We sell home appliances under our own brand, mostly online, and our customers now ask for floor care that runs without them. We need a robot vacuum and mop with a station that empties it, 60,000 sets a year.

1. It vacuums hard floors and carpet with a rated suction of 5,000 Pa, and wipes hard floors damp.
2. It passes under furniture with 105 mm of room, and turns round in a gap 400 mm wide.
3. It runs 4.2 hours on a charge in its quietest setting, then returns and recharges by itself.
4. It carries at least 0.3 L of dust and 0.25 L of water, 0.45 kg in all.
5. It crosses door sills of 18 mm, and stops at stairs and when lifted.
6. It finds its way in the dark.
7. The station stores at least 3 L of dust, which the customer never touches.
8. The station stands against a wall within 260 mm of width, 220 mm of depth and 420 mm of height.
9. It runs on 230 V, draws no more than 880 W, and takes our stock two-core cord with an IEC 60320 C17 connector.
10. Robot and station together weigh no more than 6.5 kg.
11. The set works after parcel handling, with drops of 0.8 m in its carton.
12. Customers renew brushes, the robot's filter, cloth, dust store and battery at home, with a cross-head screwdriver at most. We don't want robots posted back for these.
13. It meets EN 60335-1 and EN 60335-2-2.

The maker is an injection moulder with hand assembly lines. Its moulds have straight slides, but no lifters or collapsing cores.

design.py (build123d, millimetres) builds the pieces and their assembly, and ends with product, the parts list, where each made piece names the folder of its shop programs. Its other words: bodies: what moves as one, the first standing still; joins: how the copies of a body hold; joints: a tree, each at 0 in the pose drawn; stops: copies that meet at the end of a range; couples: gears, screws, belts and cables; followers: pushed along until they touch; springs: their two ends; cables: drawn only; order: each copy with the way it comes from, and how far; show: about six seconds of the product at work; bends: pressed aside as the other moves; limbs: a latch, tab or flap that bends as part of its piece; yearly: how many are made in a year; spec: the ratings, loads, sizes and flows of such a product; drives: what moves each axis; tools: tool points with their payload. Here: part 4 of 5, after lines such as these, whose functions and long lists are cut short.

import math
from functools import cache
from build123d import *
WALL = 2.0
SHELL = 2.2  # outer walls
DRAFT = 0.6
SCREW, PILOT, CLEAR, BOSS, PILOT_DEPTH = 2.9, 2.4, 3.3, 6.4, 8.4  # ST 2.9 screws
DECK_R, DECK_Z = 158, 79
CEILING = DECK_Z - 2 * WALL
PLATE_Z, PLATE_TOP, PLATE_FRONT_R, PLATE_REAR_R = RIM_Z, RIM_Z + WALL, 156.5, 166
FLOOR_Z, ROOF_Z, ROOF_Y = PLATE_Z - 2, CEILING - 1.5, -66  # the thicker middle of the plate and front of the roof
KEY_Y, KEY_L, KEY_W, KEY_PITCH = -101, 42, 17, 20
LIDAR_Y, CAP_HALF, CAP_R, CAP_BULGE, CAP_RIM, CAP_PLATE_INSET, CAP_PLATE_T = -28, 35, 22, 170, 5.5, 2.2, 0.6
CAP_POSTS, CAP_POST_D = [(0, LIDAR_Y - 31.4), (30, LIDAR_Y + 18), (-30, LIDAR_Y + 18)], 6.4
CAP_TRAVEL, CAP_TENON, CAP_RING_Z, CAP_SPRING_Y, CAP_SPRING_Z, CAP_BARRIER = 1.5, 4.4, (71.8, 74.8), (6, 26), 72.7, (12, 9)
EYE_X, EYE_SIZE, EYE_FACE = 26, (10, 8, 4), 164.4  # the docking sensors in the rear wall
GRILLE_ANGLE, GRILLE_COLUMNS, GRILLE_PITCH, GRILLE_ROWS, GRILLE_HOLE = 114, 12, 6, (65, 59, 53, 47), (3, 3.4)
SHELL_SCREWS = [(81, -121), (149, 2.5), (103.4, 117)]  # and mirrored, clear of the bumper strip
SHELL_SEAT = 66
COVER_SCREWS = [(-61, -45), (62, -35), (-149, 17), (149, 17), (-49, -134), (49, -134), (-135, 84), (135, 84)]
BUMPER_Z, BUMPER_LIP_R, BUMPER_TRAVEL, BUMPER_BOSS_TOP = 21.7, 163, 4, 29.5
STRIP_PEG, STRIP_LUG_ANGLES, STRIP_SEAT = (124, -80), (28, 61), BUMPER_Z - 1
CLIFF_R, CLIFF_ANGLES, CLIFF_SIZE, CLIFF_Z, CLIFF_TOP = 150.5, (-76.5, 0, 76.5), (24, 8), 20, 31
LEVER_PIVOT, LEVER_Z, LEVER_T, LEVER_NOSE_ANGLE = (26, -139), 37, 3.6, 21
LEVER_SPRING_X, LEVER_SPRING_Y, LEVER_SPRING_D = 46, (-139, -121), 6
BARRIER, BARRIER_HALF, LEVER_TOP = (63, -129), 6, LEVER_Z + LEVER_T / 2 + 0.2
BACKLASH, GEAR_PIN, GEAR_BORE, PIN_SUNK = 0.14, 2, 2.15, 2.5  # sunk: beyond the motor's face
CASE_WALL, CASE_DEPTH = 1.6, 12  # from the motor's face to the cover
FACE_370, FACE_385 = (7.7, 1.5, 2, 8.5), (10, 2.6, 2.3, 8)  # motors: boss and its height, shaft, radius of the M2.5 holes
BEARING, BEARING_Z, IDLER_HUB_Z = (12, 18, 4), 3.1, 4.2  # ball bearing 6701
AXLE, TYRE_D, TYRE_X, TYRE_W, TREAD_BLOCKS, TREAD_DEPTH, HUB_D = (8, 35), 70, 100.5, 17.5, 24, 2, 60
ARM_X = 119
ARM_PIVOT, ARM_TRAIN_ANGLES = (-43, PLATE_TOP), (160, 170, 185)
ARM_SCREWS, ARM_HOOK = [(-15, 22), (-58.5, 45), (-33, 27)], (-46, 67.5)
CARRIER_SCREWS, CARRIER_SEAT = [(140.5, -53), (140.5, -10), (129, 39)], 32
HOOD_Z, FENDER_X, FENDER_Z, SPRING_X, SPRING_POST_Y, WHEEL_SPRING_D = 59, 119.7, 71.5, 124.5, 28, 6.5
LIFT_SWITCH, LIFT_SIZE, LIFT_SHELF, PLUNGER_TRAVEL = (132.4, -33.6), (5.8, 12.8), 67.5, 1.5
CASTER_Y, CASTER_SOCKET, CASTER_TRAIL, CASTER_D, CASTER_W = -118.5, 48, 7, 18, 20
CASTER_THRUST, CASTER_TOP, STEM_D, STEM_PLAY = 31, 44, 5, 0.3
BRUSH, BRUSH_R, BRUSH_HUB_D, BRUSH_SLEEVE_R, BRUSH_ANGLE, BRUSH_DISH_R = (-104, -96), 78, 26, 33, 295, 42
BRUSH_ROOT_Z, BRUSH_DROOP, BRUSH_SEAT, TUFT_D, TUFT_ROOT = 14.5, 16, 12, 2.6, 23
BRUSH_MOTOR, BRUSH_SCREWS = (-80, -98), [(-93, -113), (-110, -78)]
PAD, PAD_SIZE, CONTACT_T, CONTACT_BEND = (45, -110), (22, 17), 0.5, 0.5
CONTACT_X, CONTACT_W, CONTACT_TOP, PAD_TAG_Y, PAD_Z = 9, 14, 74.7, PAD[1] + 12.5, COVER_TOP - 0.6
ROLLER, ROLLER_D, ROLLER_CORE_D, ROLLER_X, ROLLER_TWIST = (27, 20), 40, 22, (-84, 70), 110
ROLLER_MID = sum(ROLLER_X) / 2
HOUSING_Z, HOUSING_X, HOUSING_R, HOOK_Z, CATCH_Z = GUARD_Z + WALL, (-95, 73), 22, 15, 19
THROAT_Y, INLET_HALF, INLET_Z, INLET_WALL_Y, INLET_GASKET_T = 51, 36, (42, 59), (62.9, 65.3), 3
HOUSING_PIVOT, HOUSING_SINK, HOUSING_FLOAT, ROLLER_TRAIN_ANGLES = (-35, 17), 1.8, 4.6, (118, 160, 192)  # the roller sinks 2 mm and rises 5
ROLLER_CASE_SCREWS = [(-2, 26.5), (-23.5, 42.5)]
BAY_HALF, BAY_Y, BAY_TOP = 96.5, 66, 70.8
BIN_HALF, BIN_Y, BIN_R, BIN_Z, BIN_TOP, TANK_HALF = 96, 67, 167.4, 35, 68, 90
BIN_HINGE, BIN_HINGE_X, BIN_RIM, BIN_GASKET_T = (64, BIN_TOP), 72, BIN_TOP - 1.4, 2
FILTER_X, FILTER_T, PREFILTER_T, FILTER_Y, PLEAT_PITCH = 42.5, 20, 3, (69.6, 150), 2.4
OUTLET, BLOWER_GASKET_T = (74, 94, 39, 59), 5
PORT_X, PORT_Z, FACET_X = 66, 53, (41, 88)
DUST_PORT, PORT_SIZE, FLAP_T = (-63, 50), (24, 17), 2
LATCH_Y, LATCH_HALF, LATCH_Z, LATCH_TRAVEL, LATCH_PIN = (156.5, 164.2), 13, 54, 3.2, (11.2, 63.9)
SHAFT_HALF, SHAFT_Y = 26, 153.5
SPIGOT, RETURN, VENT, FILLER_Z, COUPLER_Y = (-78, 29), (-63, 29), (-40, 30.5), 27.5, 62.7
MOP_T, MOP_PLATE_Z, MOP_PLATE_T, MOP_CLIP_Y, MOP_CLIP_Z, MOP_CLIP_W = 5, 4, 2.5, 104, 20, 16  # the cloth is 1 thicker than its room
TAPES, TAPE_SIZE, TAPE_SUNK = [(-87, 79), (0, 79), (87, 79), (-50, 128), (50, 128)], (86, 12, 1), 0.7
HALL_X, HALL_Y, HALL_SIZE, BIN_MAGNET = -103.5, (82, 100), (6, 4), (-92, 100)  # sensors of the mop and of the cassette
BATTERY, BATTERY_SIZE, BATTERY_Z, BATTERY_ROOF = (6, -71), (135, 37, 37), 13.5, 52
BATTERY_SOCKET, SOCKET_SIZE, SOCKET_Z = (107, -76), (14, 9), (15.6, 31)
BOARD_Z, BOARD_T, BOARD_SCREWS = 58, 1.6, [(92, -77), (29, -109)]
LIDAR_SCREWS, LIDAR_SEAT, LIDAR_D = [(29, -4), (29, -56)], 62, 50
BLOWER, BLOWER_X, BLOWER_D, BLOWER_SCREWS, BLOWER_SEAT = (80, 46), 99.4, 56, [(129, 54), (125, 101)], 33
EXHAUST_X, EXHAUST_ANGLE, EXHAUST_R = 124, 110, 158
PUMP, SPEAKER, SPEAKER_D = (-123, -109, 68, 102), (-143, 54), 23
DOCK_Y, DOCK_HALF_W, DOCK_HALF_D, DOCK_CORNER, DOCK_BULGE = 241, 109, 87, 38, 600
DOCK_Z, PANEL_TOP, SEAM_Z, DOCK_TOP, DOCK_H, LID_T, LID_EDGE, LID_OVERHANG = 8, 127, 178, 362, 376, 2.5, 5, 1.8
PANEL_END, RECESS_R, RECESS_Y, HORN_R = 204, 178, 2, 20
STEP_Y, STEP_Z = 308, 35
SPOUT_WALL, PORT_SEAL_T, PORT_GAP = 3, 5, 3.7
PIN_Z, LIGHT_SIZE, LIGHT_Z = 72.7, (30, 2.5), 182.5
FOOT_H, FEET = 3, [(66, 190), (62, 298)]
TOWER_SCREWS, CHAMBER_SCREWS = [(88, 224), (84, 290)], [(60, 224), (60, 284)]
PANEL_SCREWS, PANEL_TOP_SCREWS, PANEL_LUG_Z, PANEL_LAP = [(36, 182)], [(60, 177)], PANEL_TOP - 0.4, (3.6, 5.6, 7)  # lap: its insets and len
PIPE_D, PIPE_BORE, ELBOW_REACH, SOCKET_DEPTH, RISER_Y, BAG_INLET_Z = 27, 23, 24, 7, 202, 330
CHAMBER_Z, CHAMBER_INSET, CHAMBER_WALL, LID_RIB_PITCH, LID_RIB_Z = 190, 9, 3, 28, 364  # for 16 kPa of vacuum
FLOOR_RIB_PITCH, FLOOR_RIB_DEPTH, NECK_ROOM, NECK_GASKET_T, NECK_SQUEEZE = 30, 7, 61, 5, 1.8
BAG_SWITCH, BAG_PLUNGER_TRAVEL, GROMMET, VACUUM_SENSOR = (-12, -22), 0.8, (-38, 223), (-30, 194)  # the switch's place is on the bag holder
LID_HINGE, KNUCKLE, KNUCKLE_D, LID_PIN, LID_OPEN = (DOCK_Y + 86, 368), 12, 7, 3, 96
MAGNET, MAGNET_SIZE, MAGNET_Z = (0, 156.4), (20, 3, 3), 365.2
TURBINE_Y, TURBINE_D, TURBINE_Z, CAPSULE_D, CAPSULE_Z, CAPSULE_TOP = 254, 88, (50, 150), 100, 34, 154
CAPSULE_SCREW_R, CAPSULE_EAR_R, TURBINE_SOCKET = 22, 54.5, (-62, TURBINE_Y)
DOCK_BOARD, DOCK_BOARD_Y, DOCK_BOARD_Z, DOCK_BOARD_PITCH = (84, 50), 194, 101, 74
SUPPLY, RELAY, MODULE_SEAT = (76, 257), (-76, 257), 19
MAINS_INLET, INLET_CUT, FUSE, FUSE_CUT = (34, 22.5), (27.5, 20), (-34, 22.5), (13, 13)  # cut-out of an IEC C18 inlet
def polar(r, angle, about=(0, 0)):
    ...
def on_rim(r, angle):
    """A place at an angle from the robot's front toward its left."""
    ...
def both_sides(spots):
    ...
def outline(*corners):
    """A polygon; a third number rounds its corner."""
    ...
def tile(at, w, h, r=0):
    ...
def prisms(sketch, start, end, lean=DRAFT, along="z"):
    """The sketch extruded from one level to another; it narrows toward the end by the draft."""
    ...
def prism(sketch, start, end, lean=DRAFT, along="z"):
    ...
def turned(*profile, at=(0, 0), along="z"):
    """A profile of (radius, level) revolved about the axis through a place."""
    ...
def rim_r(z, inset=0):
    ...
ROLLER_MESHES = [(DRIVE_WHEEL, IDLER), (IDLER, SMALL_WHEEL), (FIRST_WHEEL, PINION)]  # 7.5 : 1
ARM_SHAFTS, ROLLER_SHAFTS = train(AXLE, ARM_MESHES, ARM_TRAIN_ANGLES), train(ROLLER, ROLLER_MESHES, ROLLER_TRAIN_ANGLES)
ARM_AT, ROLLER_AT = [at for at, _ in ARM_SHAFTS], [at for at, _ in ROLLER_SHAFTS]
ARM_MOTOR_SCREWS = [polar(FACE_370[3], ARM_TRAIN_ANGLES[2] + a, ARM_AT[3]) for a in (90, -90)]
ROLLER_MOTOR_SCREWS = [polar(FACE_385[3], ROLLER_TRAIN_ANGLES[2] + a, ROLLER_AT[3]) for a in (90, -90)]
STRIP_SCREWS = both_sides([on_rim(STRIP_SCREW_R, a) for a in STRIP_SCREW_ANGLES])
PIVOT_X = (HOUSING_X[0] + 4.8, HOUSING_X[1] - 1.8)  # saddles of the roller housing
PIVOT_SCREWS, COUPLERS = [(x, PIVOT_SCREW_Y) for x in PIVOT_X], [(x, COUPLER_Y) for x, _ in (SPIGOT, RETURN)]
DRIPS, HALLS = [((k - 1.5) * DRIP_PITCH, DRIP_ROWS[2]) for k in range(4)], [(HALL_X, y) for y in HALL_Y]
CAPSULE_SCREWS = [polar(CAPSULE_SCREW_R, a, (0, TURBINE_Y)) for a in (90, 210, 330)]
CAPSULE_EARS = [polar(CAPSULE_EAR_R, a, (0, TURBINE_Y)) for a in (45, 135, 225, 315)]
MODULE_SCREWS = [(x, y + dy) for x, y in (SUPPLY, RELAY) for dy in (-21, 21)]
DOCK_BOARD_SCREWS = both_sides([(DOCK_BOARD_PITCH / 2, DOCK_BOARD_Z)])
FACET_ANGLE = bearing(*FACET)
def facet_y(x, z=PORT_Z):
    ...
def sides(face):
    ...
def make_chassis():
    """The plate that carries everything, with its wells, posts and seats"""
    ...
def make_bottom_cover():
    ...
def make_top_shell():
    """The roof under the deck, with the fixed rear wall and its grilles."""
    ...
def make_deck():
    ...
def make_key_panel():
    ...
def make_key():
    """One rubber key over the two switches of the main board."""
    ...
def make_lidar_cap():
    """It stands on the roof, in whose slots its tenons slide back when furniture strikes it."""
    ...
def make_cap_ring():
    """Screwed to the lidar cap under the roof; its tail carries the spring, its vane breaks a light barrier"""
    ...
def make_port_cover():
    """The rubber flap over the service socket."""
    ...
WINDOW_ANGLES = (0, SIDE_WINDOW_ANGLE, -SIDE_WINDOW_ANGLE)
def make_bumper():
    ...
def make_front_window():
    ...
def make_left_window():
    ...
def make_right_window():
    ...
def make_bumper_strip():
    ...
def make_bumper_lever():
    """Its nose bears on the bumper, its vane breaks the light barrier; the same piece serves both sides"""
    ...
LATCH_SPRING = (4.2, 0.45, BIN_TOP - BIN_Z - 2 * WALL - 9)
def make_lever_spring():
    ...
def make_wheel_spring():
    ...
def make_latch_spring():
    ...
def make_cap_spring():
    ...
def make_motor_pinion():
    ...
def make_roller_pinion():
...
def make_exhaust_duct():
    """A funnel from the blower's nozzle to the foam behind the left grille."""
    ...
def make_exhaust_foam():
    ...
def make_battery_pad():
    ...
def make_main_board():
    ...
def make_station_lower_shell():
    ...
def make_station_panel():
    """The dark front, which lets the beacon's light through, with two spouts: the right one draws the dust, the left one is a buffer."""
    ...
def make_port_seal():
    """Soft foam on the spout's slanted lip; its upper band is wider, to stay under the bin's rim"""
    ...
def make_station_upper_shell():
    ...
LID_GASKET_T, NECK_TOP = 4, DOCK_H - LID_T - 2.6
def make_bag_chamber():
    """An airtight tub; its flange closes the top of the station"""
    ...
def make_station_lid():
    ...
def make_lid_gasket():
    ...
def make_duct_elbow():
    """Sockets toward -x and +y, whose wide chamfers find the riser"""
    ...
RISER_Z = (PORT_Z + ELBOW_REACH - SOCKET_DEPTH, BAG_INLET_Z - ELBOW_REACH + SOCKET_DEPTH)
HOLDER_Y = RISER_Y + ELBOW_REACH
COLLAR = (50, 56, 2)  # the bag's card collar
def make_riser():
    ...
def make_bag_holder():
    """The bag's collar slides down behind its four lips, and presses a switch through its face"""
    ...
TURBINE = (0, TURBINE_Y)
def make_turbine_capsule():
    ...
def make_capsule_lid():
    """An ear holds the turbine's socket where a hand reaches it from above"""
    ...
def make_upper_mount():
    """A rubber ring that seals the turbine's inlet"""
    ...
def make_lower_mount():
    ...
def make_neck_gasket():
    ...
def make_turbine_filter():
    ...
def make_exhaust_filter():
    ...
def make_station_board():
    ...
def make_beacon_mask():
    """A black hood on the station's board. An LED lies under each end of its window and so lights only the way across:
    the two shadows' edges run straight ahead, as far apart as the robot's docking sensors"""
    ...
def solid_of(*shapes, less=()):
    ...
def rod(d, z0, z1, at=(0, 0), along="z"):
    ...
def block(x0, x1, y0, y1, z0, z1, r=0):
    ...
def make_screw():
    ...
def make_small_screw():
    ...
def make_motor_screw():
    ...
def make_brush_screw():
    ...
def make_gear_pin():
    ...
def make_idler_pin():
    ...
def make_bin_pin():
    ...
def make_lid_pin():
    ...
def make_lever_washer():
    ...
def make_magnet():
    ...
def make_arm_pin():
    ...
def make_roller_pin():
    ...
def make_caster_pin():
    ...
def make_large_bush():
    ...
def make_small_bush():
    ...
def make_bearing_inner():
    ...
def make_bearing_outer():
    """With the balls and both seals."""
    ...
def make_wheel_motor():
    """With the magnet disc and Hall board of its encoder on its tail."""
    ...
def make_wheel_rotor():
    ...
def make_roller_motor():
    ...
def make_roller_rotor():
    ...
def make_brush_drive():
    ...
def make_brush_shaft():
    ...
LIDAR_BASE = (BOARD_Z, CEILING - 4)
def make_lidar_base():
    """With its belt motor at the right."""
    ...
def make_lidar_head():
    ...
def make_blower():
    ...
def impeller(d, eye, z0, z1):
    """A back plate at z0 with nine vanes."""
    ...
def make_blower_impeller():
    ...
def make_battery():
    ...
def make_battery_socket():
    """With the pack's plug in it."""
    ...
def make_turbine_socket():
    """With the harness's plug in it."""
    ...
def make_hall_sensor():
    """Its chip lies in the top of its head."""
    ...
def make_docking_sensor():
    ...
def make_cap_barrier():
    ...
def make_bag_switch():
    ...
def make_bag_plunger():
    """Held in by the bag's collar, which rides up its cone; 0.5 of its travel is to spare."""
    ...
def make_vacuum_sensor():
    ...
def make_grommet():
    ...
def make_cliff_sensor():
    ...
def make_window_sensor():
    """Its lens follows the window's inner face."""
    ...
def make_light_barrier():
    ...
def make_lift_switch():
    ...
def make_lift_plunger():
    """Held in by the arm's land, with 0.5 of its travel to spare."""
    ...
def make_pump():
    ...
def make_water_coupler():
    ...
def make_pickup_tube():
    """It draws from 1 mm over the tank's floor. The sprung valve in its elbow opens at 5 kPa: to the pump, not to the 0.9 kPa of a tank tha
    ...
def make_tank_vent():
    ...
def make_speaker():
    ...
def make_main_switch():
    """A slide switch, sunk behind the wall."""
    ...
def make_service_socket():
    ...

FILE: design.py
def make_hepa_filter():
    """Its 31 pleats hold 300 cm2 of paper."""
    (w, h), step = FILTER_SIZE, PLEAT_PITCH / 2
    count = int((w - 4) / step)
    pleats = [prism(tile(((k - (count - 1) / 2) * step, 0), step - 0.4, h - 3), *((0.5, FILTER_T) if k % 2 else (0, FILTER_T - 0.5)), 0) for k in range(count)]
    return solid_of(prism(tile((0, 0), w, h), 0, FILTER_T, 0), less=pleats)


def make_hook_tape():
    return solid_of(prism(tile((0, 0), *TAPE_SIZE[:2]), 0, TAPE_SIZE[2], 0))


def make_charging_pin():
    return solid_of(rod(4, 0, -7), turned((0, 0), (2.7, 0), (2.7, 0.8), (1.4, 0.8), (1.4, 4, 0.8), (0, 4)))


def make_status_light():
    front = DOCK_Y - DOCK_HALF_D - (LIGHT_Z - DOCK_Z) * math.tan(math.radians(DRAFT))
    return solid_of(prism(tile((0, LIGHT_Z), *LIGHT_SIZE, 0.8), front + 0.2, front + 6, 0, "y"))


def make_turbine():
    z0, z1 = TURBINE_Z
    shell = turned((0, z0), (12, z0), (12, z0 + 12), (30, z0 + 16, 3), (30, z1 - 38), (TURBINE_D / 2, z1 - 34, 2), (TURBINE_D / 2, z1, 2), (0, z1))
    ways = [rod(34, z1 - 3, z1), rod(TURBINE_D - 6, z1 - 16, z1 - 2), rod(8.06, z0 + 3, z1 - 15), rod(34, z0 + 22, z1 - 42)]
    return solid_of(shell, less=ways + [rod(8, z1 - 40, z1 - 15, polar(36, a)) for a in range(0, 360, 45)])


def make_turbine_rotor():
    z0, z1 = TURBINE_Z
    return solid_of(*impeller(76, 30, z1 - 15, z1 - 3), rod(8, z0 + 3.1, z1 - 14), rod(33, z0 + 22.1, z1 - 42.1))


def module(w, d, h):
    holes = [rod(CLEAR, 0, WALL, (0, y)) for y in (-21, 21)]
    return solid_of(block(-w / 2, w / 2, -d / 2, d / 2, 0, h, 2), block(-4, 4, -25, 25, 0, WALL, 2), less=holes)


def make_power_supply():
    return module(30, 33, 70)


def make_turbine_relay():
    return module(22, 33, 28)


def panel_body(cut, depth, flange):
    """It snaps into the station's rear wall, whose outer face is at z = 0."""
    (w, h), catch = [s - 0.1 for s in cut], -SHELL - 0.3
    wing = outline((w / 2 - 1.6, catch - 9), (w / 2 - 0.7, catch - 9), (w / 2 + 0.55, catch), (w / 2 - 0.3, catch), (w / 2 - 1.3, catch - 7), (w / 2 - 1.6, catch - 7))
    return [block(1.5 - w / 2, w / 2 - 1.5, -h / 2, h / 2, -depth, 0), block(-w / 2, w / 2, -h / 2, h / 2, catch + 0.5, 0), prism(tile((0, 0), *flange, 1.5), 0, 2, 0), *prisms(sides(wing), -2.5, 2.5, 0, "y")]


def make_mains_inlet():
    """IEC 60320 C18: two flat pins, 14 apart."""
    mouth = prism(outline((-12, -8, 1), (12, -8, 1), (12, 3), (7, 8), (-7, 8), (-12, 3)), -14, 2, 0).cut(*[block(x - 1, x + 1, -4, 0, -15, -1) for x in (-7, 7)])
    return solid_of(*panel_body(INLET_CUT, 17, (30.5, 22.5)), less=[mouth])


def make_fuse_holder():
    return solid_of(*panel_body(FUSE_CUT, 30, (15.5, 15.5)), rod(11, 2, 4.5), less=[block(-5.5, 5.5, -0.6, 0.6, 3.2, 4.5)])


def make_dust_bag():
    """Three and a half litres of fleece on a card collar. A rubber flap hangs behind its mouth; the air lifts it."""
    (w, h, t), y, z0, z1 = COLLAR, HOLDER_Y + WALL, CHAMBER_Z + 10, DOCK_TOP
    plan = lambda i: outline((-92 + i, y + 6 + i, 10), (-34 + i, y + 6 + i, 5), (-34 + i, 170 + i, 15), (94 - i, 170 + i, 30), (94 - i, 312 - i, 30), (-92 + i, 312 - i, 30))
    inlet_at = (-PORT_X, BAG_INLET_Z)
    shapes = [prism(plan(0), z0, z1, 0), prism(tile(inlet_at, w, h, 2), y, y + t, 0, "y"), rod(PIPE_D + 3, y + t, y + 7, inlet_at, "y")]
    (u, v), near, far = inlet_at, y + 7, y + 7.6
    flap = prism(outline((y + 6, v + 12), (near, v + 12), (near, v - 14.5), (far, v - 14.5), (far, v + 14.5), (y + 6, v + 14.5)), u - 14.5, u + 14.5, 0, "x")
    return solid_of(*shapes, less=[prism(plan(0.8), z0 + 0.8, z1 - 0.8, 0) - flap, rod(PIPE_BORE, y - 1, near, inlet_at, "y")])


def make_foot():
    return solid_of(turned((0, 0), (5, 0), (4.2, -FOOT_H), (0, -FOOT_H)))


# ---- Placing --------------------------------------------------------------------------------------------------------

def on_x(side, x, at, turn=0):
    """A piece's z runs outward along x from a place (y, z); turn is measured from +y toward +z."""
    return Pos(side * x, *at) * Rot(turn, 0, 0) * Plane((0, 0, 0), (0, 1, 0), (side, 0, 0)).location


def on_y(way, y, at):
    """A piece's z runs along y from a place (x, z)."""
    return Plane((at[0], y, at[1]), (-way, 0, 0), (0, way, 0)).location


def on_facet(at, gap=0, lean=0):
    """A piece's z runs outward from a place (x, z) on the cassette's flat, or at a gap from it."""
    (x, z), side = at, math.copysign(1, at[0])
    return Pos(x, facet_y(x, z) + gap / math.cos(math.radians(FACET_ANGLE)), z) * Rot(0, 0, side * FACET_ANGLE) * Rot(-lean, 0, 0) * on_y(1, 0, (0, 0))


def set_down(piece, spots, z, up=False):
    return [Pos(*at, z) * Rot(180 * up, 0, 0) * piece for at in spots]


SIDES = {"left": 1, "right": -1}
ROLLER_CASE_X = HOUSING_X[1]
COVER_FACE = CASE_DEPTH + CASE_WALL
ELBOWS = [Plane((-PORT_X, RISER_Y, PORT_Z), (0, 1, 0), (1, 0, 0)).location, Plane((-PORT_X, RISER_Y, BAG_INLET_Z), (0, 0, 1), (-1, 0, 0)).location]
HALVES = [Pos(0, *ROLLER) * Rot(a, 0, 0) for a in (0, 180)]
HOLDER, DOCK_BOARD_PLACE = on_y(1, HOLDER_Y, (-PORT_X, BAG_INLET_Z)), on_y(-1, DOCK_BOARD_Y + BOARD_T, (0, DOCK_BOARD_Z))
CONTACT_ANGLE = math.degrees(math.asin(CONTACT_X / rim_r(PIN_Z)))

if __name__ == "__main__":
    screw_, small, motor_screw, gear_pin, bin_pin = make_screw(), make_small_screw(), make_motor_screw(), make_gear_pin(), make_bin_pin()
    pinion, first, second, output = make_motor_pinion(), make_first_gear(), make_second_gear(), make_output_gear()
    small_bush, lever, magnet = make_small_bush(), make_bumper_lever(), make_magnet()

    def pair(piece, x, at, turn=0):
        return [on_x(side, x, at, turn) * piece for side in SIDES.values()]

    def copies(piece, places):
        return [place * piece for place in places]

    assembly = Compound(children=[
        make_station_lower_shell(),  # Station lower shell-1
        make_station_panel(),  # Station panel-1
        make_station_upper_shell(),  # Station upper shell-1
        make_bag_chamber(),  # Bag chamber-1
        make_station_lid(),  # Station lid-1
        Pos(0, 0, DOCK_H - LID_T - LID_GASKET_T) * make_lid_gasket(),  # Lid gasket-1
        *copies(make_port_seal(), [on_facet(at, PORT_GAP) * Pos(0, 0, -PORT_SEAL_T) for at in both_sides([(PORT_X, PORT_Z)])]),  # Port seal
        *copies(make_charging_pin(), [on_y(-1, RECESS_Y + RECESS_R - 8, at) for at in both_sides([(CONTACT_X, PIN_Z)])]),  # Charging pin
        *copies(make_duct_elbow(), ELBOWS),  # Duct elbow
        Pos(-PORT_X, RISER_Y, RISER_Z[0]) * make_riser(),  # Riser-1
        HOLDER * make_bag_holder(),  # Bag holder-1
        HOLDER * make_bag_switch(),  # Bag switch-1
        HOLDER * make_bag_plunger(),  # Bag plunger-1
        Pos(*GROMMET, CHAMBER_Z) * make_grommet(),  # Grommet-1
        Pos(*VACUUM_SENSOR, CHAMBER_Z) * make_vacuum_sensor(),  # Vacuum sensor-1
        make_dust_bag(),  # Dust bag-1
        make_turbine_capsule(),  # Turbine capsule-1
        make_capsule_lid(),  # Capsule lid-1
        Pos(*TURBINE_SOCKET) * Rot(0, 0, 90) * make_turbine_socket(),  # Turbine socket-1
        Pos(*TURBINE) * make_turbine(),  # Turbine-1
        Pos(*TURBINE) * make_turbine_rotor(),  # Turbine rotor-1
        Pos(*TURBINE) * make_upper_mount(),  # Upper mount-1
        Pos(*TURBINE) * make_lower_mount(),  # Lower mount-1
        Pos(*TURBINE, CHAMBER_Z - NECK_GASKET_T + NECK_SQUEEZE / 2) * make_neck_gasket(),  # Neck gasket-1
        Pos(*TURBINE, CHAMBER_Z + CHAMBER_WALL) * make_turbine_filter(),  # Turbine filter-1
        Pos(*TURBINE, CAPSULE_Z + WALL) * make_exhaust_filter(),  # Exhaust filter-1
        DOCK_BOARD_PLACE * make_station_board(),  # Station board-1
        DOCK_BOARD_PLACE * make_beacon_mask(),  # Beacon mask-1
        Pos(*SUPPLY, MODULE_SEAT) * make_power_supply(),  # Power supply-1
        Pos(*RELAY, MODULE_SEAT) * make_turbine_relay(),  # Turbine relay-1
        on_y(1, STEP_Y + 0.28, MAINS_INLET) * make_mains_inlet(),  # Mains inlet-1
        on_y(1, STEP_Y + 0.24, FUSE) * make_fuse_holder(),  # Fuse holder-1
        make_status_light(),  # Status light-1
        *set_down(make_foot(), both_sides(FEET), FOOT_H),  # Foot
        *copies(screw_, [on_y(1, DOCK_BOARD_Y + BOARD_T, at) for at in DOCK_BOARD_SCREWS]),  # Station screw
        *set_down(screw_, MODULE_SCREWS, MODULE_SEAT + WALL),  # Station screw
        *set_down(screw_, CAPSULE_SCREWS, CAPSULE_Z - WALL, True),  # Station screw
        *set_down(screw_, CAPSULE_EARS, CAPSULE_TOP + WALL),  # Station screw
        *set_down(screw_, both_sides(TOWER_SCREWS), SEAM_Z - WALL, True),  # Station screw
        *set_down(screw_, both_sides(CHAMBER_SCREWS), CHAMBER_Z + CHAMBER_WALL),  # Station screw
        *set_down(screw_, both_sides(PANEL_SCREWS), DOCK_Z, True),  # Station screw
        *set_down(screw_, both_sides(PANEL_TOP_SCREWS), PANEL_TOP + WALL),  # Station screw
        *pair(make_lid_pin(), 1, LID_HINGE),  # Lid pin
        *copies(magnet, [Pos(*MAGNET, z) for z in (MAGNET_Z - MAGNET_SIZE[2], MAGNET_Z + 0.2)]),  # Magnet
        make_chassis(),  # Chassis-1
        make_bottom_cover(),  # Bottom cover-1
        make_top_shell(),  # Top shell-1
        make_deck(),  # Deck-1
        make_key_panel(),  # Key panel-1
        make_key(),  # Key-1
        make_lidar_cap(),  # Lidar cap-1
        make_cap_ring(),  # Cap ring-1
        on_y(1, CAP_SPRING_Y[0], (0, CAP_SPRING_Z)) * make_cap_spring(),  # Cap spring-1
        Pos(*CAP_BARRIER) * make_cap_barrier(),  # Cap barrier-1
        *set_down(make_docking_sensor(), both_sides([(EYE_X, 0)]), 0),  # Docking sensor
        *copies(make_hall_sensor(), [Pos(*at, PLATE_Z + WALL / 2) * Rot(0, turn, 90) for at, turn in zip(HALLS, (180, 0))]),  # Hall sensor
        make_port_cover(),  # Port cover-1
        Rot(0, 0, GRILLE_ANGLE) * make_main_switch(),  # Main switch-1
        Rot(0, 0, GRILLE_ANGLE) * make_service_socket(),  # Service socket-1
        make_bumper(),  # Bumper-1
        make_bumper_strip(),  # Bumper strip-1
        make_front_window(),  # Front window-1
        make_left_window(),  # Left window-1
        make_right_window(),  # Right window-1
        *copies(make_window_sensor(), [Rot(0, 0, a) for a in WINDOW_ANGLES]),  # Window sensor
        *copies(lever, [Pos(0, 0, LEVER_Z), Pos(0, 0, LEVER_Z) * Rot(0, 180, 0)]),  # Bumper lever
        *copies(make_lever_spring(), [on_y(1, LEVER_SPRING_Y[0], at) for at in both_sides([(LEVER_SPRING_X, LEVER_Z)])]),  # Lever spring
        *set_down(make_light_barrier(), both_sides([BARRIER]), PLATE_TOP),  # Light barrier
        *copies(make_cliff_sensor(), [Rot(0, 0, a) * Pos(0, -CLIFF_R) for a in CLIFF_ANGLES]),  # Cliff sensor
        make_left_gear_case(),  # Left gear case-1
        make_right_gear_case(),  # Right gear case-1
        make_left_gear_cover(),  # Left gear cover-1
        make_right_gear_cover(),  # Right gear cover-1
        make_left_wheel_carrier(),  # Left wheel carrier-1
        make_right_wheel_carrier(),  # Right wheel carrier-1
        *pair(make_wheel_motor(), ARM_X, ARM_AT[3], ARM_TRAIN_ANGLES[2]),  # Wheel motor
        *pair(make_wheel_rotor(), ARM_X, ARM_AT[3]),  # Wheel rotor
        *pair(pinion, ARM_X, *ARM_SHAFTS[3]),  # Motor pinion
        *pair(first, ARM_X, *ARM_SHAFTS[2]),  # First gear
        *pair(second, ARM_X, *ARM_SHAFTS[1]),  # Second gear
        *pair(output, ARM_X, AXLE),  # Output gear
        *pair(make_wheel_hub(), ARM_X, AXLE),  # Wheel hub
        *pair(make_tyre(), ARM_X, AXLE),  # Tyre
        *pair(Rot(180, 0, 0) * make_wheel_axle(), TYRE_X + 3, AXLE),  # Wheel axle
        *pair(make_large_bush(), ARM_X + CASE_WALL - 6, AXLE),  # Large bush
        *pair(small_bush, ARM_X + CASE_DEPTH, AXLE),  # Small bush
        *[c for at in ARM_AT[1:3] for c in pair(gear_pin, ARM_X - PIN_SUNK, at)],  # Gear pin
        *[c for at in ARM_MOTOR_SCREWS for c in pair(motor_screw, ARM_X + CASE_WALL, at)],  # Motor screw
        *[c for at in ARM_SCREWS for c in pair(small, ARM_X + COVER_FACE, at)],  # Small screw
        *pair(make_arm_pin(), 98.4, ARM_PIVOT),  # Arm pin
        *copies(make_wheel_spring(), [on_y(1, ARM_HOOK[0] + 1.78, at) for at in both_sides([(SPRING_X, ARM_HOOK[1])])]),  # Wheel spring
        *set_down(Rot(0, 0, 90) * make_lift_switch(), both_sides([LIFT_SWITCH]), 0),  # Lift switch
        *set_down(Rot(0, 0, 90) * make_lift_plunger(), both_sides([LIFT_SWITCH]), 0),  # Lift plunger
        Pos(0, CASTER_Y) * make_caster_fork(),  # Caster fork-1
        Pos(0, CASTER_Y, CASTER_TOP + STEM_PLAY) * make_caster_stem(),  # Caster stem-1
        on_x(1, 0, (CASTER_Y + CASTER_TRAIL, CASTER_D / 2)) * make_caster_roller(),  # Caster roller-1
        on_x(1, -14, (CASTER_Y + CASTER_TRAIL, CASTER_D / 2)) * make_caster_pin(),  # Caster pin-1
        make_brush_drive(),  # Brush drive-1
        Pos(*BRUSH) * Rot(0, 0, BRUSH_ANGLE) * make_brush_shaft(),  # Brush shaft-1
        Pos(*BRUSH) * Rot(0, 0, BRUSH_ANGLE) * make_side_brush(),  # Side brush-1
        *copies(make_bristle_tuft(), [Pos(*BRUSH) * Rot(0, 0, BRUSH_ANGLE + a) for a in (0, 120, 240)]),  # Bristle tuft
        *set_down(make_brush_screw(), [BRUSH], BRUSH_SEAT - 1.6, True),  # Brush screw
        make_roller_housing(),  # Roller housing-1
        make_roller_gear_case(),  # Roller gear case-1
        make_roller_gear_cover(),  # Roller gear cover-1
        on_x(1, ROLLER_CASE_X, ROLLER_AT[3], ROLLER_TRAIN_ANGLES[2]) * make_roller_motor(),  # Roller motor-1
        on_x(1, ROLLER_CASE_X, ROLLER_AT[3]) * make_roller_rotor(),  # Roller rotor-1
        on_x(1, ROLLER_CASE_X, *ROLLER_SHAFTS[3]) * make_roller_pinion(),  # Roller pinion-1
        on_x(1, ROLLER_CASE_X, *ROLLER_SHAFTS[2]) * first,  # First gear-3
        on_x(1, ROLLER_CASE_X, *ROLLER_SHAFTS[1]) * make_idler_gear(),  # Idler gear-1
        on_x(1, ROLLER_CASE_X, ROLLER) * make_roller_gear(),  # Roller gear-1
        on_x(1, ROLLER_CASE_X + BEARING_Z, ROLLER) * make_bearing_outer(),  # Bearing outer-1
        on_x(1, ROLLER_CASE_X + BEARING_Z, ROLLER) * make_bearing_inner(),  # Bearing inner-1
        on_x(1, ROLLER_CASE_X - PIN_SUNK, ROLLER_AT[2]) * gear_pin,  # Gear pin-5
        on_x(1, ROLLER_CASE_X + 1.2, ROLLER_AT[1]) * make_idler_pin(),  # Idler pin-1
        *copies(motor_screw, [on_x(1, ROLLER_CASE_X + CASE_WALL, at) for at in ROLLER_MOTOR_SCREWS]),  # Motor screw
        *copies(small, [on_x(1, ROLLER_CASE_X + COVER_FACE, at) for at in ROLLER_CASE_SCREWS]),  # Small screw
        *copies(make_roller_half(), HALVES),  # Roller half
        *copies(make_roller_blade(), HALVES),  # Roller blade
        *copies(make_roller_tuft(), [half * on_roller(*at) for half in HALVES for at in TUFTS]),  # Roller tuft
        on_x(1, ROLLER_X[0] - 3, ROLLER) * make_roller_pin(),  # Roller pin-1
        on_x(1, CAP_X[0], ROLLER) * make_bearing_cap(),  # Bearing cap-1
        on_x(1, CAP_X[1] - 2.5, ROLLER) * small_bush,  # Small bush-3
        make_roller_guard(),  # Roller guard-1
        make_scraper_lip(),  # Scraper lip-1
        make_bellows(),  # Bellows-1
        on_y(1, INLET_WALL_Y[1] - 0.4, (ROLLER_MID, sum(INLET_Z) / 2)) * make_inlet_gasket(),  # Inlet gasket-1
        *set_down(make_pivot_cap(), [(x, 0) for x in PIVOT_X], 0),  # Pivot cap
        make_dust_bin(),  # Dust bin-1
        make_water_tank(),  # Water tank-1
        make_drip_strip(),  # Drip strip-1
        make_bin_lid(),  # Bin lid-1
        Pos(0, 0, BIN_TOP - BIN_GASKET_T) * make_bin_gasket(),  # Bin gasket-1
        *pair(bin_pin, BIN_HINGE_X - 6, BIN_HINGE),  # Bin pin
        *copies(bin_pin, [on_y(1, SHAFT_Y + 1.3, at) for at in both_sides([LATCH_PIN])]),  # Bin pin
        make_pickup_tube(),  # Pickup tube-1
        Pos(VENT[0], TANK_FRONT - 0.02, VENT[1]) * Rot(DRAFT, 0, 0) * on_y(-1, 0, (0, 0)) * make_tank_vent(),  # Tank vent-1
        make_bin_latch(),  # Bin latch-1
        Pos(0, sum(LATCH_Y) / 2, BIN_TOP - WALL - LATCH_SPRING[2]) * make_latch_spring(),  # Latch spring-1
        on_y(1, BIN_R - 0.4, (0, FILLER_Z)) * make_tank_plug(),  # Tank plug-1
        on_facet(DUST_PORT, lean=DRAFT) * make_port_flap(),  # Port flap-1

        Pos(ROLLER_MID, BIN_Y + WALL + 0.18, sum(INLET_Z) / 2) * Rot(DRAFT, 0, 0) * on_y(1, 0, (0, 0)) * make_inlet_flap(),  # Inlet flap-1
        on_x(1, FILTER_X, (sum(FILTER_Y) / 2, BIN_RIM - FILTER_SIZE[1] / 2)) * make_hepa_filter(),  # HEPA filter-1
        on_x(1, FILTER_X - PREFILTER_T - 1, (sum(FILTER_Y) / 2, BIN_RIM - FILTER_SIZE[1] / 2)) * make_prefilter(),  # Prefilter-1
        make_mop_plate(),  # Mop plate-1
        *set_down(make_hook_tape(), TAPES, MOP_PLATE_Z + TAPE_SUNK - TAPE_SIZE[2]),  # Hook tape
        *copies(magnet, [Pos(*at, z) * Rot(0, 0, 90) for at, z in ((BIN_MAGNET, BIN_Z + WALL), (HALLS[0], MOP_PLATE_Z + MOP_PLATE_T))]),  # Magnet
        make_mop_pad(),  # Mop pad-1
        make_mop_hem(),  # Mop hem-1
        make_blower(),  # Blower-1
        on_x(1, BLOWER_X, BLOWER) * make_blower_impeller(),  # Blower impeller-1
        on_x(1, BLOWER_X - BLOWER_GASKET_T, (0, 0)) * make_blower_gasket(),  # Blower gasket-1
        *set_down(make_blower_washer(), BLOWER_SCREWS, BLOWER_SEAT),  # Blower washer
        make_exhaust_duct(),  # Exhaust duct-1
        Rot(0, 0, EXHAUST_ANGLE) * on_y(-1, -EXHAUST_R, (0, 60)) * make_exhaust_foam(),  # Exhaust foam-1
        Pos(*BATTERY, BATTERY_Z) * make_battery(),  # Battery-1
        *[c for z in (BATTERY_Z - 2, BATTERY_Z + BATTERY_SIZE[2]) for c in set_down(make_battery_pad(), [(BATTERY[0] + x, BATTERY[1]) for x in (-40, 32)], z)],  # Battery pad
        Pos(*BATTERY_SOCKET) * make_battery_socket(),  # Battery socket-1
        Pos(0, 0, BOARD_Z) * make_main_board(),  # Main board-1
        make_lidar_base(),  # Lidar base-1
        Pos(0, LIDAR_Y) * make_lidar_head(),  # Lidar head-1
        make_pump(),  # Pump-1
        *set_down(make_water_coupler(), [(x, 0) for x, _ in COUPLERS], 0),  # Water coupler
        Pos(*SPEAKER, PLATE_TOP) * make_speaker(),  # Speaker-1
        *set_down(make_charging_pad(), both_sides([(PAD[0], PAD_TAG_Y)]), PAD_Z),  # Charging pad
        *copies(make_rear_contact(), [Rot(0, 0, -s * CONTACT_ANGLE) * Pos(0, rim_r(BAY_TOP) + CONTACT_T - 0.02, CONTACT_TOP) * Rot(0, 180, 0) for s in (1, -1)]),  # Rear contact
        *set_down(screw_, both_sides(CARRIER_SCREWS), CARRIER_SEAT + WALL),  # Screw
        *set_down(screw_, BRUSH_SCREWS, CARRIER_SEAT + WALL),  # Screw
        *set_down(screw_, BLOWER_SCREWS, BLOWER_SEAT + 1 + WALL),  # Screw
        *set_down(screw_, both_sides(BOARD_SCREWS), BOARD_Z + BOARD_T),  # Screw
        *set_down(screw_, both_sides(LIDAR_SCREWS), LIDAR_SEAT + WALL),  # Screw
        *set_down(screw_, both_sides(SHELL_SCREWS), SHELL_SEAT - WALL, True),  # Screw
        *set_down(screw_, COVER_SCREWS, PLATE_Z - WALL, True),  # Screw
        *set_down(small, CAP_POSTS, CAP_RING_Z[1] - 1.6, True),  # Small screw
        *set_down(small, STRIP_SCREWS, STRIP_SEAT, True),  # Small screw
        *set_down(small, both_sides([LEVER_PIVOT]), LEVER_TOP + 0.5),  # Small screw
        *set_down(small, PIVOT_SCREWS, FLOOR_Z - 1.6, True),  # Small screw
        *set_down(make_lever_washer(), both_sides([LEVER_PIVOT]), LEVER_TOP),  # Lever washer
    ])


# ---- The product ----------------------------------------------------------------------------------------------------

X, Y, Z, MINUS_X, MINUS_Y, DOWN = [1, 0, 0], [0, 1, 0], [0, 0, 1], [-1, 0, 0], [0, -1, 0], [0, 0, -1]
BLACK, SATIN, GLOSS, GREY, IVORY, RUBBER = "#171719 plastic", "#151517 plastic", "#0c0c0d plastic", "#3a3a3e plastic", "#ece8dc plastic", "black rubber"


def made(material, finish, *names, **more):
    return {name: {"folder": name.lower().replace(" ", "_"), "material": material, "finish": finish, **more} for name in names}


def bought(name, what, finish, material, grams, **more):
    return {name: {"bought": what, "finish": finish, "material": material, "grams": grams, **more}}


def standard(**parts):
    return {name.replace("_", " "): {"bought": what} for name, what in parts.items()}


def n(name, *numbers):
    """Copies by number; a range stands for its run."""
    return [f"{name}-{k}" for item in numbers or (1,) for k in (item if isinstance(item, range) else [item])]


def one(*names):
    return [f"{name}-1" for name in names]


def join(how, host, *guests):
    return [[guest, host, how] for guest in guests]


def hinge(name, on, at, axis, **more):
    return {"name": name, "type": "hinge", "on": on, "moves": name, "at": list(at), "axis": axis, **more}


def put(copies, way=None, travel=40, **more):
    return {"put": copies, **({"from": way, "travel": travel} if way else {}), **more}


def group(name, *steps):
    return {"group": name, "steps": list(steps)}


def outward(angle):
    return [*on_rim(1, angle), 0]


def inward(angle):
    return outward(angle + 180)


def geared(joints, copies, meshes):
    """Each shaft follows the one before it, from the output back to the motor."""
    return [{"follows": joints[k + 1], "drive": joints[k], "ratio": -driven[1] / driver[1], "between": [copies[k + 1], copies[k]]} for k, (driven, driver) in enumerate(meshes)]


WHEEL_MOTOR = "DC motor 370, 14.4 V 4 W, 4500 rpm, with knurled shaft and Hall encoder"
ROLLER_MOTOR = "DC motor 385, 14.4 V 15 W, 9800 rpm, with knurled shaft"
BRUSH_DRIVE = "flat gear motor 14.4 V 2 W, 45:1, 180 rpm"
LIDAR = "lidar module 5 V 1.5 W, 360 degrees, with belt motor"
BLOWER_UNIT = "brushless blower motor 14.4 V 50 W, 5000 Pa at 38000 rpm, with driver and speed signal"
TURBINE_UNIT = "vacuum motor 230 V 850 W, double insulated, with thermal cut-out"
ROLLER_BEARING = "sealed ball bearing 6701-2RS, 12 x 18 x 4"
THREADS_370, THREADS_385 = [[{"male": False, "d": 2.5, "pitch": 0.45, "from": [0, y, 0], "to": [0, y, -3]} for y in (r, -r)] for *_, r in (FACE_370, FACE_385)]

pieces = {
    **made("ABS", BLACK, "Chassis", "Bottom cover", "Bumper strip", "Wheel hub",
           "Roller half", "Roller guard", "Dust bin", "Water tank", "Drip strip", "Bin lid", "Bin latch", "Mop plate", "Bag chamber", "Duct elbow", "Riser", "Bag holder", "Beacon mask"),
    **made("ABS", SATIN, "Top shell", "Bumper", "Key panel"),
    **made("ABS", GLOSS, "Deck", "Station lid"),
    **made("ABS V0", SATIN, "Station lower shell", "Station upper shell"),
    **made("PC-ABS", GREY, "Lidar cap"),
    **made("PC", GLOSS, "Station panel"),
    **made("PC", "#232328 plastic", "Front window", "Left window", "Right window"),
    **made("PA6-GF30 V0", GREY, "Turbine capsule", "Capsule lid"),
    **made("ABS", GREY, "Exhaust duct"),
    **made("PA6-GF30", BLACK, "Left gear case", "Right gear case", "Left gear cover", "Right gear cover", "Left wheel carrier", "Right wheel carrier",
           "Roller housing", "Roller gear case", "Roller gear cover"),
    **made("PA6", IVORY, "First gear", "Output gear", "Roller gear"),
    **made("acetal (POM)", IVORY, "Motor pinion", "Roller pinion", "Second gear", "Idler gear", "Bumper lever", "Bearing cap", "Pivot cap"),
    **made("acetal (POM)", BLACK, "Caster fork", "Cap ring"),
    **made("PA6", GREY, "Caster roller"),
    **made("TPE", BLACK, "Side brush", "Port cover"),
    **made("TPE", "#55555a rubber", "Roller blade"),
    **made("rubber NR", RUBBER, "Tyre", "Upper mount", "Lower mount"),
    **made("rubber EPDM", RUBBER, "Bellows", "Scraper lip", "Port flap", "Inlet flap", "Blower washer"),
    **made("silicone", RUBBER, "Key", "Tank plug"),
    **made("foam", "dark grey foam", "Port seal", "Bin gasket", "Inlet gasket", "Lid gasket", "Neck gasket", "Turbine filter", "Exhaust filter", "Prefilter", "Blower gasket", "Exhaust foam", "Battery pad"),
    **made("felt", "#97979a felt", "Mop pad"),
    **made("spring steel", "steel", "Wheel spring", "Lever spring", "Latch spring", "Cap spring"),
    **made("cold-heading steel C10C", "zinc steel", "Wheel axle", "Caster stem"),
    **made("brass C260", "nickel", "Charging pad", "Rear contact"),
    **made("FR4", "green", "Main board", "Station board"),
    # The motor and brush screws have a patch of thread lock, which is not drawn
    **standard(Screw="TAPPING 2.9x9.5", Station_screw="TAPPING 2.9x9.5", Small_screw="TAPPING 2.2x6.5", Motor_screw="ISO7045 M2.5x4",
               Brush_screw="ISO7045 M3x8", Gear_pin="ISO2338 2x16", Idler_pin="ISO2338 2x12", Arm_pin="ISO2338 3x40", Roller_pin="ISO2338 3x12",
               Lever_washer="ISO7089 M2.5", Foot="FOOT 10x3"),
    **bought("Caster pin", "steel pin 2.5 x 28, knurled at one end", "steel", "stainless steel 304", 1.1),
    **bought("Bin pin", "steel pin 2 x 12, knurled at one end", "steel", "stainless steel 304", 0.3),
    **bought("Lid pin", "steel pin 3 x 40, knurled in the middle", "steel", "stainless steel 304", 2.2),
    **bought("Magnet", "neodymium block magnet 20 x 3 x 3, pull 15 N", "nickel", "steel", 1.4),
    **bought("Large bush", "sintered bronze bush 9x12x6", "bronze", "sintered bronze", 2),
    **bought("Small bush", "sintered bronze bush 3x6x2.5", "bronze", "sintered bronze", 0.4),
    **bought("Bearing outer", ROLLER_BEARING, "steel", "bearing steel 100Cr6", 2),
    **bought("Bearing inner", ROLLER_BEARING, "steel", "bearing steel 100Cr6", 1),
    **bought("Wheel motor", WHEEL_MOTOR, "zinc steel", "steel", 38, threads=THREADS_370),
    **bought("Wheel rotor", WHEEL_MOTOR, "steel", "steel", 16),
    **bought("Roller motor", ROLLER_MOTOR, "zinc steel", "steel", 50, threads=THREADS_385),
    **bought("Roller rotor", ROLLER_MOTOR, "steel", "steel", 24),
    **bought("Brush drive", BRUSH_DRIVE, GREY, "ABS", 42),
    **bought("Brush shaft", BRUSH_DRIVE, IVORY, "acetal (POM)", 4, threads=[{"male": False, "d": 3, "pitch": 0.5, "from": [0, 0, BRUSH_SEAT], "to": [0, 0, BRUSH_SEAT + 8]}]),
    **bought("Lidar base", LIDAR, BLACK, "ABS", 90),
    **bought("Lidar head", LIDAR, GLOSS, "ABS", 45),
    **bought("Blower", BLOWER_UNIT, IVORY, "PBT-GF30", 105),
    **bought("Blower impeller", BLOWER_UNIT, GREY, "PBT-GF30", 30),
    **bought("Turbine", TURBINE_UNIT, "zinc steel", "steel", 640),
    **bought("Turbine rotor", TURBINE_UNIT, "aluminium", "steel", 260),
    **bought("Battery", "lithium-ion battery pack 14.4 V 5000 mAh, 4S2P 18650, with protection and thermistor", "#1f78d1 plastic", "PVC", 400),
    **bought("Battery socket", "snap-in panel socket with plug, three poles, 30 V 8 A", IVORY, "PA6", 3),
    **bought("Pickup tube", "pick-up tube 4 mm with elbow spigot and spring check valve, opening at 5 kPa", IVORY, "ABS", 1),
    **bought("Tank vent", "self-adhesive vent membrane 6 mm", "white fabric", "fabric", 0.01),
    **bought("Pump", "diaphragm water pump 5 V 1 W, suction 30 kPa, for hose 1.6 x 3.2", IVORY, "ABS", 16),
    **bought("Water coupler", "silicone elbow coupler 4 mm, for hose 1.6 x 3.2", "white rubber", "silicone", 1),
    **bought("Speaker", "loudspeaker 23 mm 8 ohm 1 W", BLACK, "ABS", 5),
    **bought("Main switch", "snap-in slide switch 30 V 8 A", GLOSS, "PA6", 3),
    **bought("Service socket", "snap-in USB-C socket with lead", GLOSS, "PA6", 2),
    **bought("Cliff sensor", "snap-in infrared cliff sensor 3.3 V", GREY, "PC", 2),
    **bought("Window sensor", "infrared beacon and wall sensor 3.3 V", GLOSS, "PC", 2),
    **bought("Light barrier", "snap-in slotted photo-interrupter 3.3 V", GLOSS, "PC", 1),
    **bought("Cap barrier", "slotted photo-interrupter 3.3 V, with lead", GLOSS, "PC", 0.5),
    **bought("Docking sensor", "infrared receiver and sender 3.3 V, 38 kHz, with lead", GLOSS, "PC", 1),
    **bought("Hall sensor", "snap-in Hall switch 3.3 V, 2 mT", GLOSS, "PA6", 1),
    **bought("Lift switch", "snap-in microswitch 30 V 0.1 A", GLOSS, "PBT-GF30", 1),
    **bought("Lift plunger", "snap-in microswitch 30 V 0.1 A", IVORY, "acetal (POM)", 0.1),
    **bought("HEPA filter", "pleated HEPA filter 80 x 30 x 20", "white paper", "paper", 11),
    **bought("Bristle tuft", "nylon bristle tuft 2.6 x 55", GREY, "PA6", 0.2, flexible=True),
    **bought("Roller tuft", "nylon bristle tuft 2 x 12, with staple", GREY, "PA6", 0.05),
    **bought("Mop hem", "polyester edge binding 12 wide", "#97979a felt", "fabric", 3),
    **bought("Hook tape", "hook-and-loop tape 12 wide: self-adhesive hook side, sew-on loop side", BLACK, "fabric", 1),
    **bought("Charging pin", "spring-loaded charging pin 3 A, with knurled body", "brass", "brass", 1),
    **bought("Status light", "LED light bar 5 V 20 mA", GREY, "PC", 1),
    **bought("Bag switch", "microswitch with conical plunger, 30 V 0.1 A", GLOSS, "PBT-GF30", 1),
    **bought("Bag plunger", "microswitch with conical plunger, 30 V 0.1 A", IVORY, "acetal (POM)", 0.1),
    **bought("Vacuum sensor", "pressure sensor 5 V, 0 to -40 kPa, with lead", GLOSS, "PBT-GF30", 1),
    **bought("Grommet", "sealing grommet for a 5 mm hole", RUBBER, "silicone", 0.1),
    **bought("Turbine socket", "snap-in keyed socket with plug, two poles, 250 V 10 A", IVORY, "PA6", 4),
    **bought("Power supply", "enclosed power supply module 230 V to 24 V 1.2 A, double insulated", GLOSS, "PC V0", 110),
    **bought("Turbine relay", "solid-state relay 230 V 10 A, 5 V input", GLOSS, "PC V0", 35),
    **bought("Mains inlet", "snap-in mains inlet IEC C18, two pins, 250 V 10 A", GLOSS, "PA6", 9),
    **bought("Fuse holder", "snap-in holder with fuse 5 A slow, 250 V", GLOSS, "PA6", 6),
    **bought("Dust bag", "dust bag 4 L with card collar and self-closing rubber flap", "white fabric", "fabric", 30),
}

PANES = one("Front window", "Left window", "Right window")
ROLLER_TUFTS, HOOK_TAPES = [n("Roller tuft", range(k * len(TUFTS) + 1, (k + 1) * len(TUFTS) + 1)) for k in (0, 1)], n("Hook tape", range(1, len(TAPES) + 1))
bodies = {
    "station": [],
    "station lid": [*one("Station lid", "Lid gasket"), "Magnet-2"],
    "turbine": one("Turbine rotor"),
    "bag": one("Dust bag"),
    "bag plunger": one("Bag plunger"),
    "robot": [*one("Chassis", "Bottom cover", "Top shell", "Deck", "Key panel", "Key", "Cap spring", "Cap barrier", "Port cover", "Main switch", "Service socket", "Left wheel carrier", "Right wheel carrier", "Brush drive",
                   "Blower", "Blower gasket", "Exhaust duct", "Exhaust foam", "Battery", "Battery socket", "Main board", "Lidar base", "Pump", "Speaker", "Bellows", "Inlet gasket"),
              *[c for name in ("Lever spring", "Light barrier", "Arm pin", "Wheel spring", "Lift switch", "Blower washer", "Lever washer", "Charging pad", "Rear contact", "Docking sensor",
                               "Hall sensor", "Water coupler", "Pivot cap") for c in n(name, 1, 2)],
              *n("Cliff sensor", 1, 2, 3), *n("Battery pad", range(1, 5)), *n("Screw", range(1, 33)), *n("Small screw", range(20, 24))],
    "lidar cap": [*one("Lidar cap", "Cap ring"), *n("Small screw", 9, 10, 11)],
    "bumper": [*one("Bumper", "Bumper strip"), *PANES, *n("Window sensor", 1, 2, 3), *n("Small screw", range(12, 20))],
    "caster": one("Caster fork", "Caster stem", "Caster pin"),
    "caster roller": one("Caster roller"),
    "side brush": [*one("Brush shaft", "Side brush", "Brush screw"), *n("Bristle tuft", 1, 2, 3)],
    "roller housing": [*one("Roller housing", "Roller gear case", "Roller gear cover", "Roller motor", "Idler pin", "Bearing cap", "Roller guard", "Scraper lip", "Bearing outer"),
                       "Gear pin-5", "Small bush-3", *n("Motor screw", 5, 6), *n("Small screw", 7, 8)],
    "roller": [*one("Roller gear", "Bearing inner", "Roller pin"), *n("Roller half", 1, 2), *n("Roller blade", 1, 2), *ROLLER_TUFTS[0], *ROLLER_TUFTS[1]],
    "roller idler": one("Idler gear"),
    "roller first gear": ["First gear-3"],
    "roller rotor": one("Roller rotor", "Roller pinion"),
    "lidar": one("Lidar head"),
    "blower": one("Blower impeller"),
    "cassette": [*one("Dust bin", "Water tank", "Drip strip", "Latch spring", "Tank plug", "Pickup tube", "Tank vent", "Inlet flap", "Port flap", "HEPA filter", "Prefilter", "Mop plate", "Mop pad", "Mop hem"),
                 *n("Bin pin", range(1, 5)), *n("Magnet", 3, 4), *HOOK_TAPES],
    "bin lid": one("Bin lid", "Bin gasket"),
    "latch": one("Bin latch"),
}

joins = [
    *join("glue", "Station panel-1", *n("Port seal", 1, 2)), *join("press", "Station panel-1", *n("Charging pin", 1, 2)),
    *join("glue", "Duct elbow-1", "Station panel-1"), *join("glue", "Duct elbow-2", "Riser-1", "Bag holder-1"),
    *join("glue", "Station lower shell-1", *n("Foot", range(1, 5))), *join("snap", "Station lower shell-1", *one("Mains inlet", "Fuse holder")),
    *join("glue", "Station upper shell-1", "Status light-1"), *join("glue", "Station lid-1", "Lid gasket-1", "Magnet-2"),
    *join("glue", "Bag chamber-1", "Riser-1", "Magnet-1", "Vacuum sensor-1"),  # the riser only plugs into the lower elbow, so the upper half lifts off with it
    *join("glue", "Bag holder-1", "Bag switch-1"), *join("snap", "Capsule lid-1", "Turbine socket-1"), *join("glue", "Station board-1", "Beacon mask-1"),
    *join("press", "Bag chamber-1", "Turbine filter-1", "Grommet-1", *n("Lid pin", 1, 2)), *join("glue", "Capsule lid-1", "Neck gasket-1"),
    *join("press", "Turbine capsule-1", "Exhaust filter-1", "Lower mount-1"), *join("press", "Turbine-1", "Upper mount-1", "Lower mount-1"),
    *join("glue", "Top shell-1", "Deck-1", "Key panel-1"), *join("glue", "Chassis-1", "Speaker-1", "Pump-1"),  # by double-sided tape, which is not drawn
    *join("press", "Top shell-1", "Port cover-1"), *join("glue", "Top shell-1", *n("Rear contact", 1, 2), *n("Docking sensor", 1, 2), "Cap barrier-1"),
    *join("press", "Chassis-1", *n("Water coupler", 1, 2)), *join("glue", "Chassis-1", *n("Charging pad", 1, 2), "Bellows-1", "Inlet gasket-1"),
    *join("snap", "Chassis-1", *n("Light barrier", 1, 2), *n("Cliff sensor", 1, 2, 3), *n("Hall sensor", 1, 2), *one("Main switch", "Service socket", "Battery socket")),
    *join("glue", "Battery-1", *n("Battery pad", range(1, 5))), *join("glue", "Blower-1", "Blower gasket-1", "Exhaust duct-1"), *join("glue", "Exhaust duct-1", "Exhaust foam-1"),
    *join("weld", "Bumper-1", *PANES),
    *[[sensor, pane, "glue"] for sensor, pane in zip(n("Window sensor", 1, 2, 3), PANES)],
    *join("press", "Caster fork-1", "Caster stem-1", "Caster pin-1"), *join("overmould", "Side brush-1", *n("Bristle tuft", 1, 2, 3)),
    *join("weld", "Roller housing-1", "Roller gear case-1"), *join("snap", "Roller housing-1", "Roller guard-1"), *join("press", "Roller gear-1", "Bearing inner-1"),
    *join("glue", "Roller guard-1", "Scraper lip-1"), *join("press", "Roller gear case-1", "Gear pin-5", "Idler pin-1", "Bearing outer-1"), *join("press", "Bearing cap-1", "Small bush-3"),
    *join("press", "Roller rotor-1", "Roller pinion-1"), *join("weld", "Roller half-1", "Roller half-2"), *join("glue", "Roller half-1", "Roller pin-1"),
    *[j for k in (1, 2) for j in join("overmould", f"Roller half-{k}", f"Roller blade-{k}") + join("press", f"Roller half-{k}", *ROLLER_TUFTS[k - 1])],
    *join("weld", "Dust bin-1", "Water tank-1"), *join("press", "Dust bin-1", *n("Bin pin", range(1, 5))), *join("glue", "Dust bin-1", "Inlet flap-1", "Port flap-1", "Magnet-3"), *join("glue", "Bin lid-1", "Bin gasket-1"),
    *join("press", "Water tank-1", "Tank plug-1"), *join("glue", "Water tank-1", "Pickup tube-1", "Tank vent-1"), *join("weld", "Water tank-1", "Drip strip-1"), *join("snap", "Water tank-1", "Mop plate-1"),
    *join("glue", "Mop plate-1", "Magnet-4", *HOOK_TAPES),
    *join("sew", "Mop pad-1", "Mop hem-1", *HOOK_TAPES),  # a tape's loop side is sewn on and peels off its hook side for washing; both are drawn as one
]

AWAY, HOOK_BEND = {"travel.slide": 250}, 4.5
joints = [
    {"name": "travel", "type": "turn-slide", "on": "station", "moves": "robot", "at": [0, *AXLE], "axis": MINUS_Y, "about": Z, "range": {"slide": [0, 400], "turn": [-180, 180]}, "loose": True, "after": AWAY},
    hinge("station lid", "station", (0, *LID_HINGE), MINUS_X, range=[0, LID_OPEN], holds_by="hand"),  # the magnets keep it shut, its weight keeps it open
    hinge("turbine", "station", (*TURBINE, TURBINE_Z[0] + 30), Z),
    {"name": "bag", "type": "slide", "on": "station", "moves": "bag", "at": [-PORT_X, HOLDER_Y + WALL + 1, BAG_INLET_Z], "axis": Z, "range": [0, 190], "comes_out": True, "holds_by": "hand",
     "after": {"station lid": LID_OPEN}},
    {"name": "bag plunger", "type": "slide", "on": "station", "moves": "bag plunger", "at": [-PORT_X - BAG_SWITCH[0], HOLDER_Y, BAG_INLET_Z + BAG_SWITCH[1]], "axis": Y, "range": [0, BAG_PLUNGER_TRAVEL]},
    # The bumper also gives 3 mm to either side, along the V of its pegs' windows; only its travel backward is a joint
    {"name": "bumper", "type": "slide", "on": "robot", "moves": "bumper", "at": [0, STRIP_PEG[1], PLATE_Z], "axis": Y, "range": [0, BUMPER_TRAVEL]},
    hinge("caster", "robot", (0, CASTER_Y, CASTER_THRUST + 6), Z),
    hinge("caster roller", "caster", (0, CASTER_Y + CASTER_TRAIL, CASTER_D / 2), X),
    hinge("side brush", "robot", (*BRUSH, PLATE_TOP + 2), Z),
    hinge("roller housing", "robot", (ROLLER_MID, *HOUSING_PIVOT), X, range=[-HOUSING_SINK, HOUSING_FLOAT], lifted=True, holds_by="load"),
    {"name": "lidar cap", "type": "slide", "on": "robot", "moves": "lidar cap", "at": [0, LIDAR_Y, CEILING + 1], "axis": Y, "range": [0, CAP_TRAVEL]},
    *[hinge(name, "roller housing", (ROLLER_CASE_X + 4, *at), X) for name, at in zip(("roller", "roller idler", "roller first gear", "roller rotor"), ROLLER_AT)],
    hinge("lidar", "robot", (0, LIDAR_Y, LIDAR_BASE[1] - 2), Z),
    hinge("blower", "robot", (BLOWER_X + 17, *BLOWER), X),
    {"name": "cassette", "type": "slide", "on": "robot", "moves": "cassette", "at": [0, 110, BIN_Z], "axis": Y, "range": [0, 120], "comes_out": True, "after": {**AWAY, "latch": LATCH_TRAVEL}},
    hinge("bin lid", "cassette", (0, *BIN_HINGE), X, range=[0, 250], holds_by="hand", after={**AWAY, "latch": LATCH_TRAVEL, "cassette": 120, "lid hooks": HOOK_BEND}),
    {"name": "latch", "type": "slide", "on": "cassette", "moves": "latch", "at": [0, sum(LATCH_Y) / 2, LATCH_Z + 7], "axis": DOWN, "range": [0, LATCH_TRAVEL]},
]
couples = geared(["roller", "roller idler", "roller first gear", "roller rotor"], ["Roller gear-1", "Idler gear-1", "First gear-3", "Roller pinion-1"], ROLLER_MESHES)
stops = [{"joint": "roller housing", "at": -HOUSING_SINK, "between": ["Roller housing-1", "Bottom cover-1"]}, {"joint": "roller housing", "at": HOUSING_FLOAT, "between": ["Roller housing-1", "Chassis-1"]},
         {"joint": "bumper", "at": 0, "between": ["Bumper strip-1", "Chassis-1"]}, {"joint": "bumper", "at": BUMPER_TRAVEL, "between": ["Bumper-1", "Chassis-1"]},
         *[{"joint": "lidar cap", "at": at, "between": ["Lidar cap-1", "Top shell-1"]} for at in (0, CAP_TRAVEL)],
         {"joint": "latch", "at": 0, "between": ["Bin latch-1", "Bin pin-3"]}, {"joint": "latch", "at": LATCH_TRAVEL, "between": ["Bin latch-1", "Dust bin-1"]},
         {"joint": "station lid", "at": LID_OPEN, "between": ["Station lid-1", "Bag chamber-1"]}, {"joint": "bag", "at": 0, "between": ["Dust bag-1", "Bag holder-1"]}]
springs = [{"copy": "Latch spring-1", "from": ["cassette", [0, sum(LATCH_Y) / 2, BIN_TOP - WALL - LATCH_SPRING[2]]], "to": ["latch", [0, sum(LATCH_Y) / 2, BIN_TOP - WALL]]},
           {"copy": "Cap spring-1", "from": ["lidar cap", [0, CAP_SPRING_Y[0], CAP_SPRING_Z]], "to": ["robot", [0, CAP_SPRING_Y[1], CAP_SPRING_Z]]}]
drives = [
    {"joint": "roller", "by": ["Roller motor-1", "Roller rotor-1"], "rated": 0.06, "peak": 0.17, "speed": 7800},  # the peak is at the driver's limit of 2.2 A
    {"joint": "side brush", "by": ["Brush drive-1", "Brush shaft-1"], "rated": 0.03, "peak": 0.1, "speed": 1080},
    {"joint": "lidar", "by": ["Lidar base-1", "Lidar head-1"], "rated": 0.004, "peak": 0.01, "speed": 1800},
    {"joint": "blower", "by": ["Blower-1", "Blower impeller-1"], "rated": 0.01, "peak": 0.03, "speed": 228000},
    {"joint": "turbine", "by": ["Turbine-1", "Turbine rotor-1"], "rated": 0.15, "peak": 0.4, "speed": 210000},
]
limbs = [{"name": name, "of": "Key-1", "box": [[min(2 * s, 18 * s), KEY_Y - 5, BOARD_Z], [max(2 * s, 18 * s), KEY_Y + 5, DECK_Z + 1]], "at": [-2 * s, KEY_Y, DECK_Z - 0.5],
          "axis": [0, s, 0], "range": [0, 4]} for name, s in (("start key", 1), ("home key", -1))]
FLAP_ROOT = (INLET_Z[1] - INLET_Z[0]) / 2
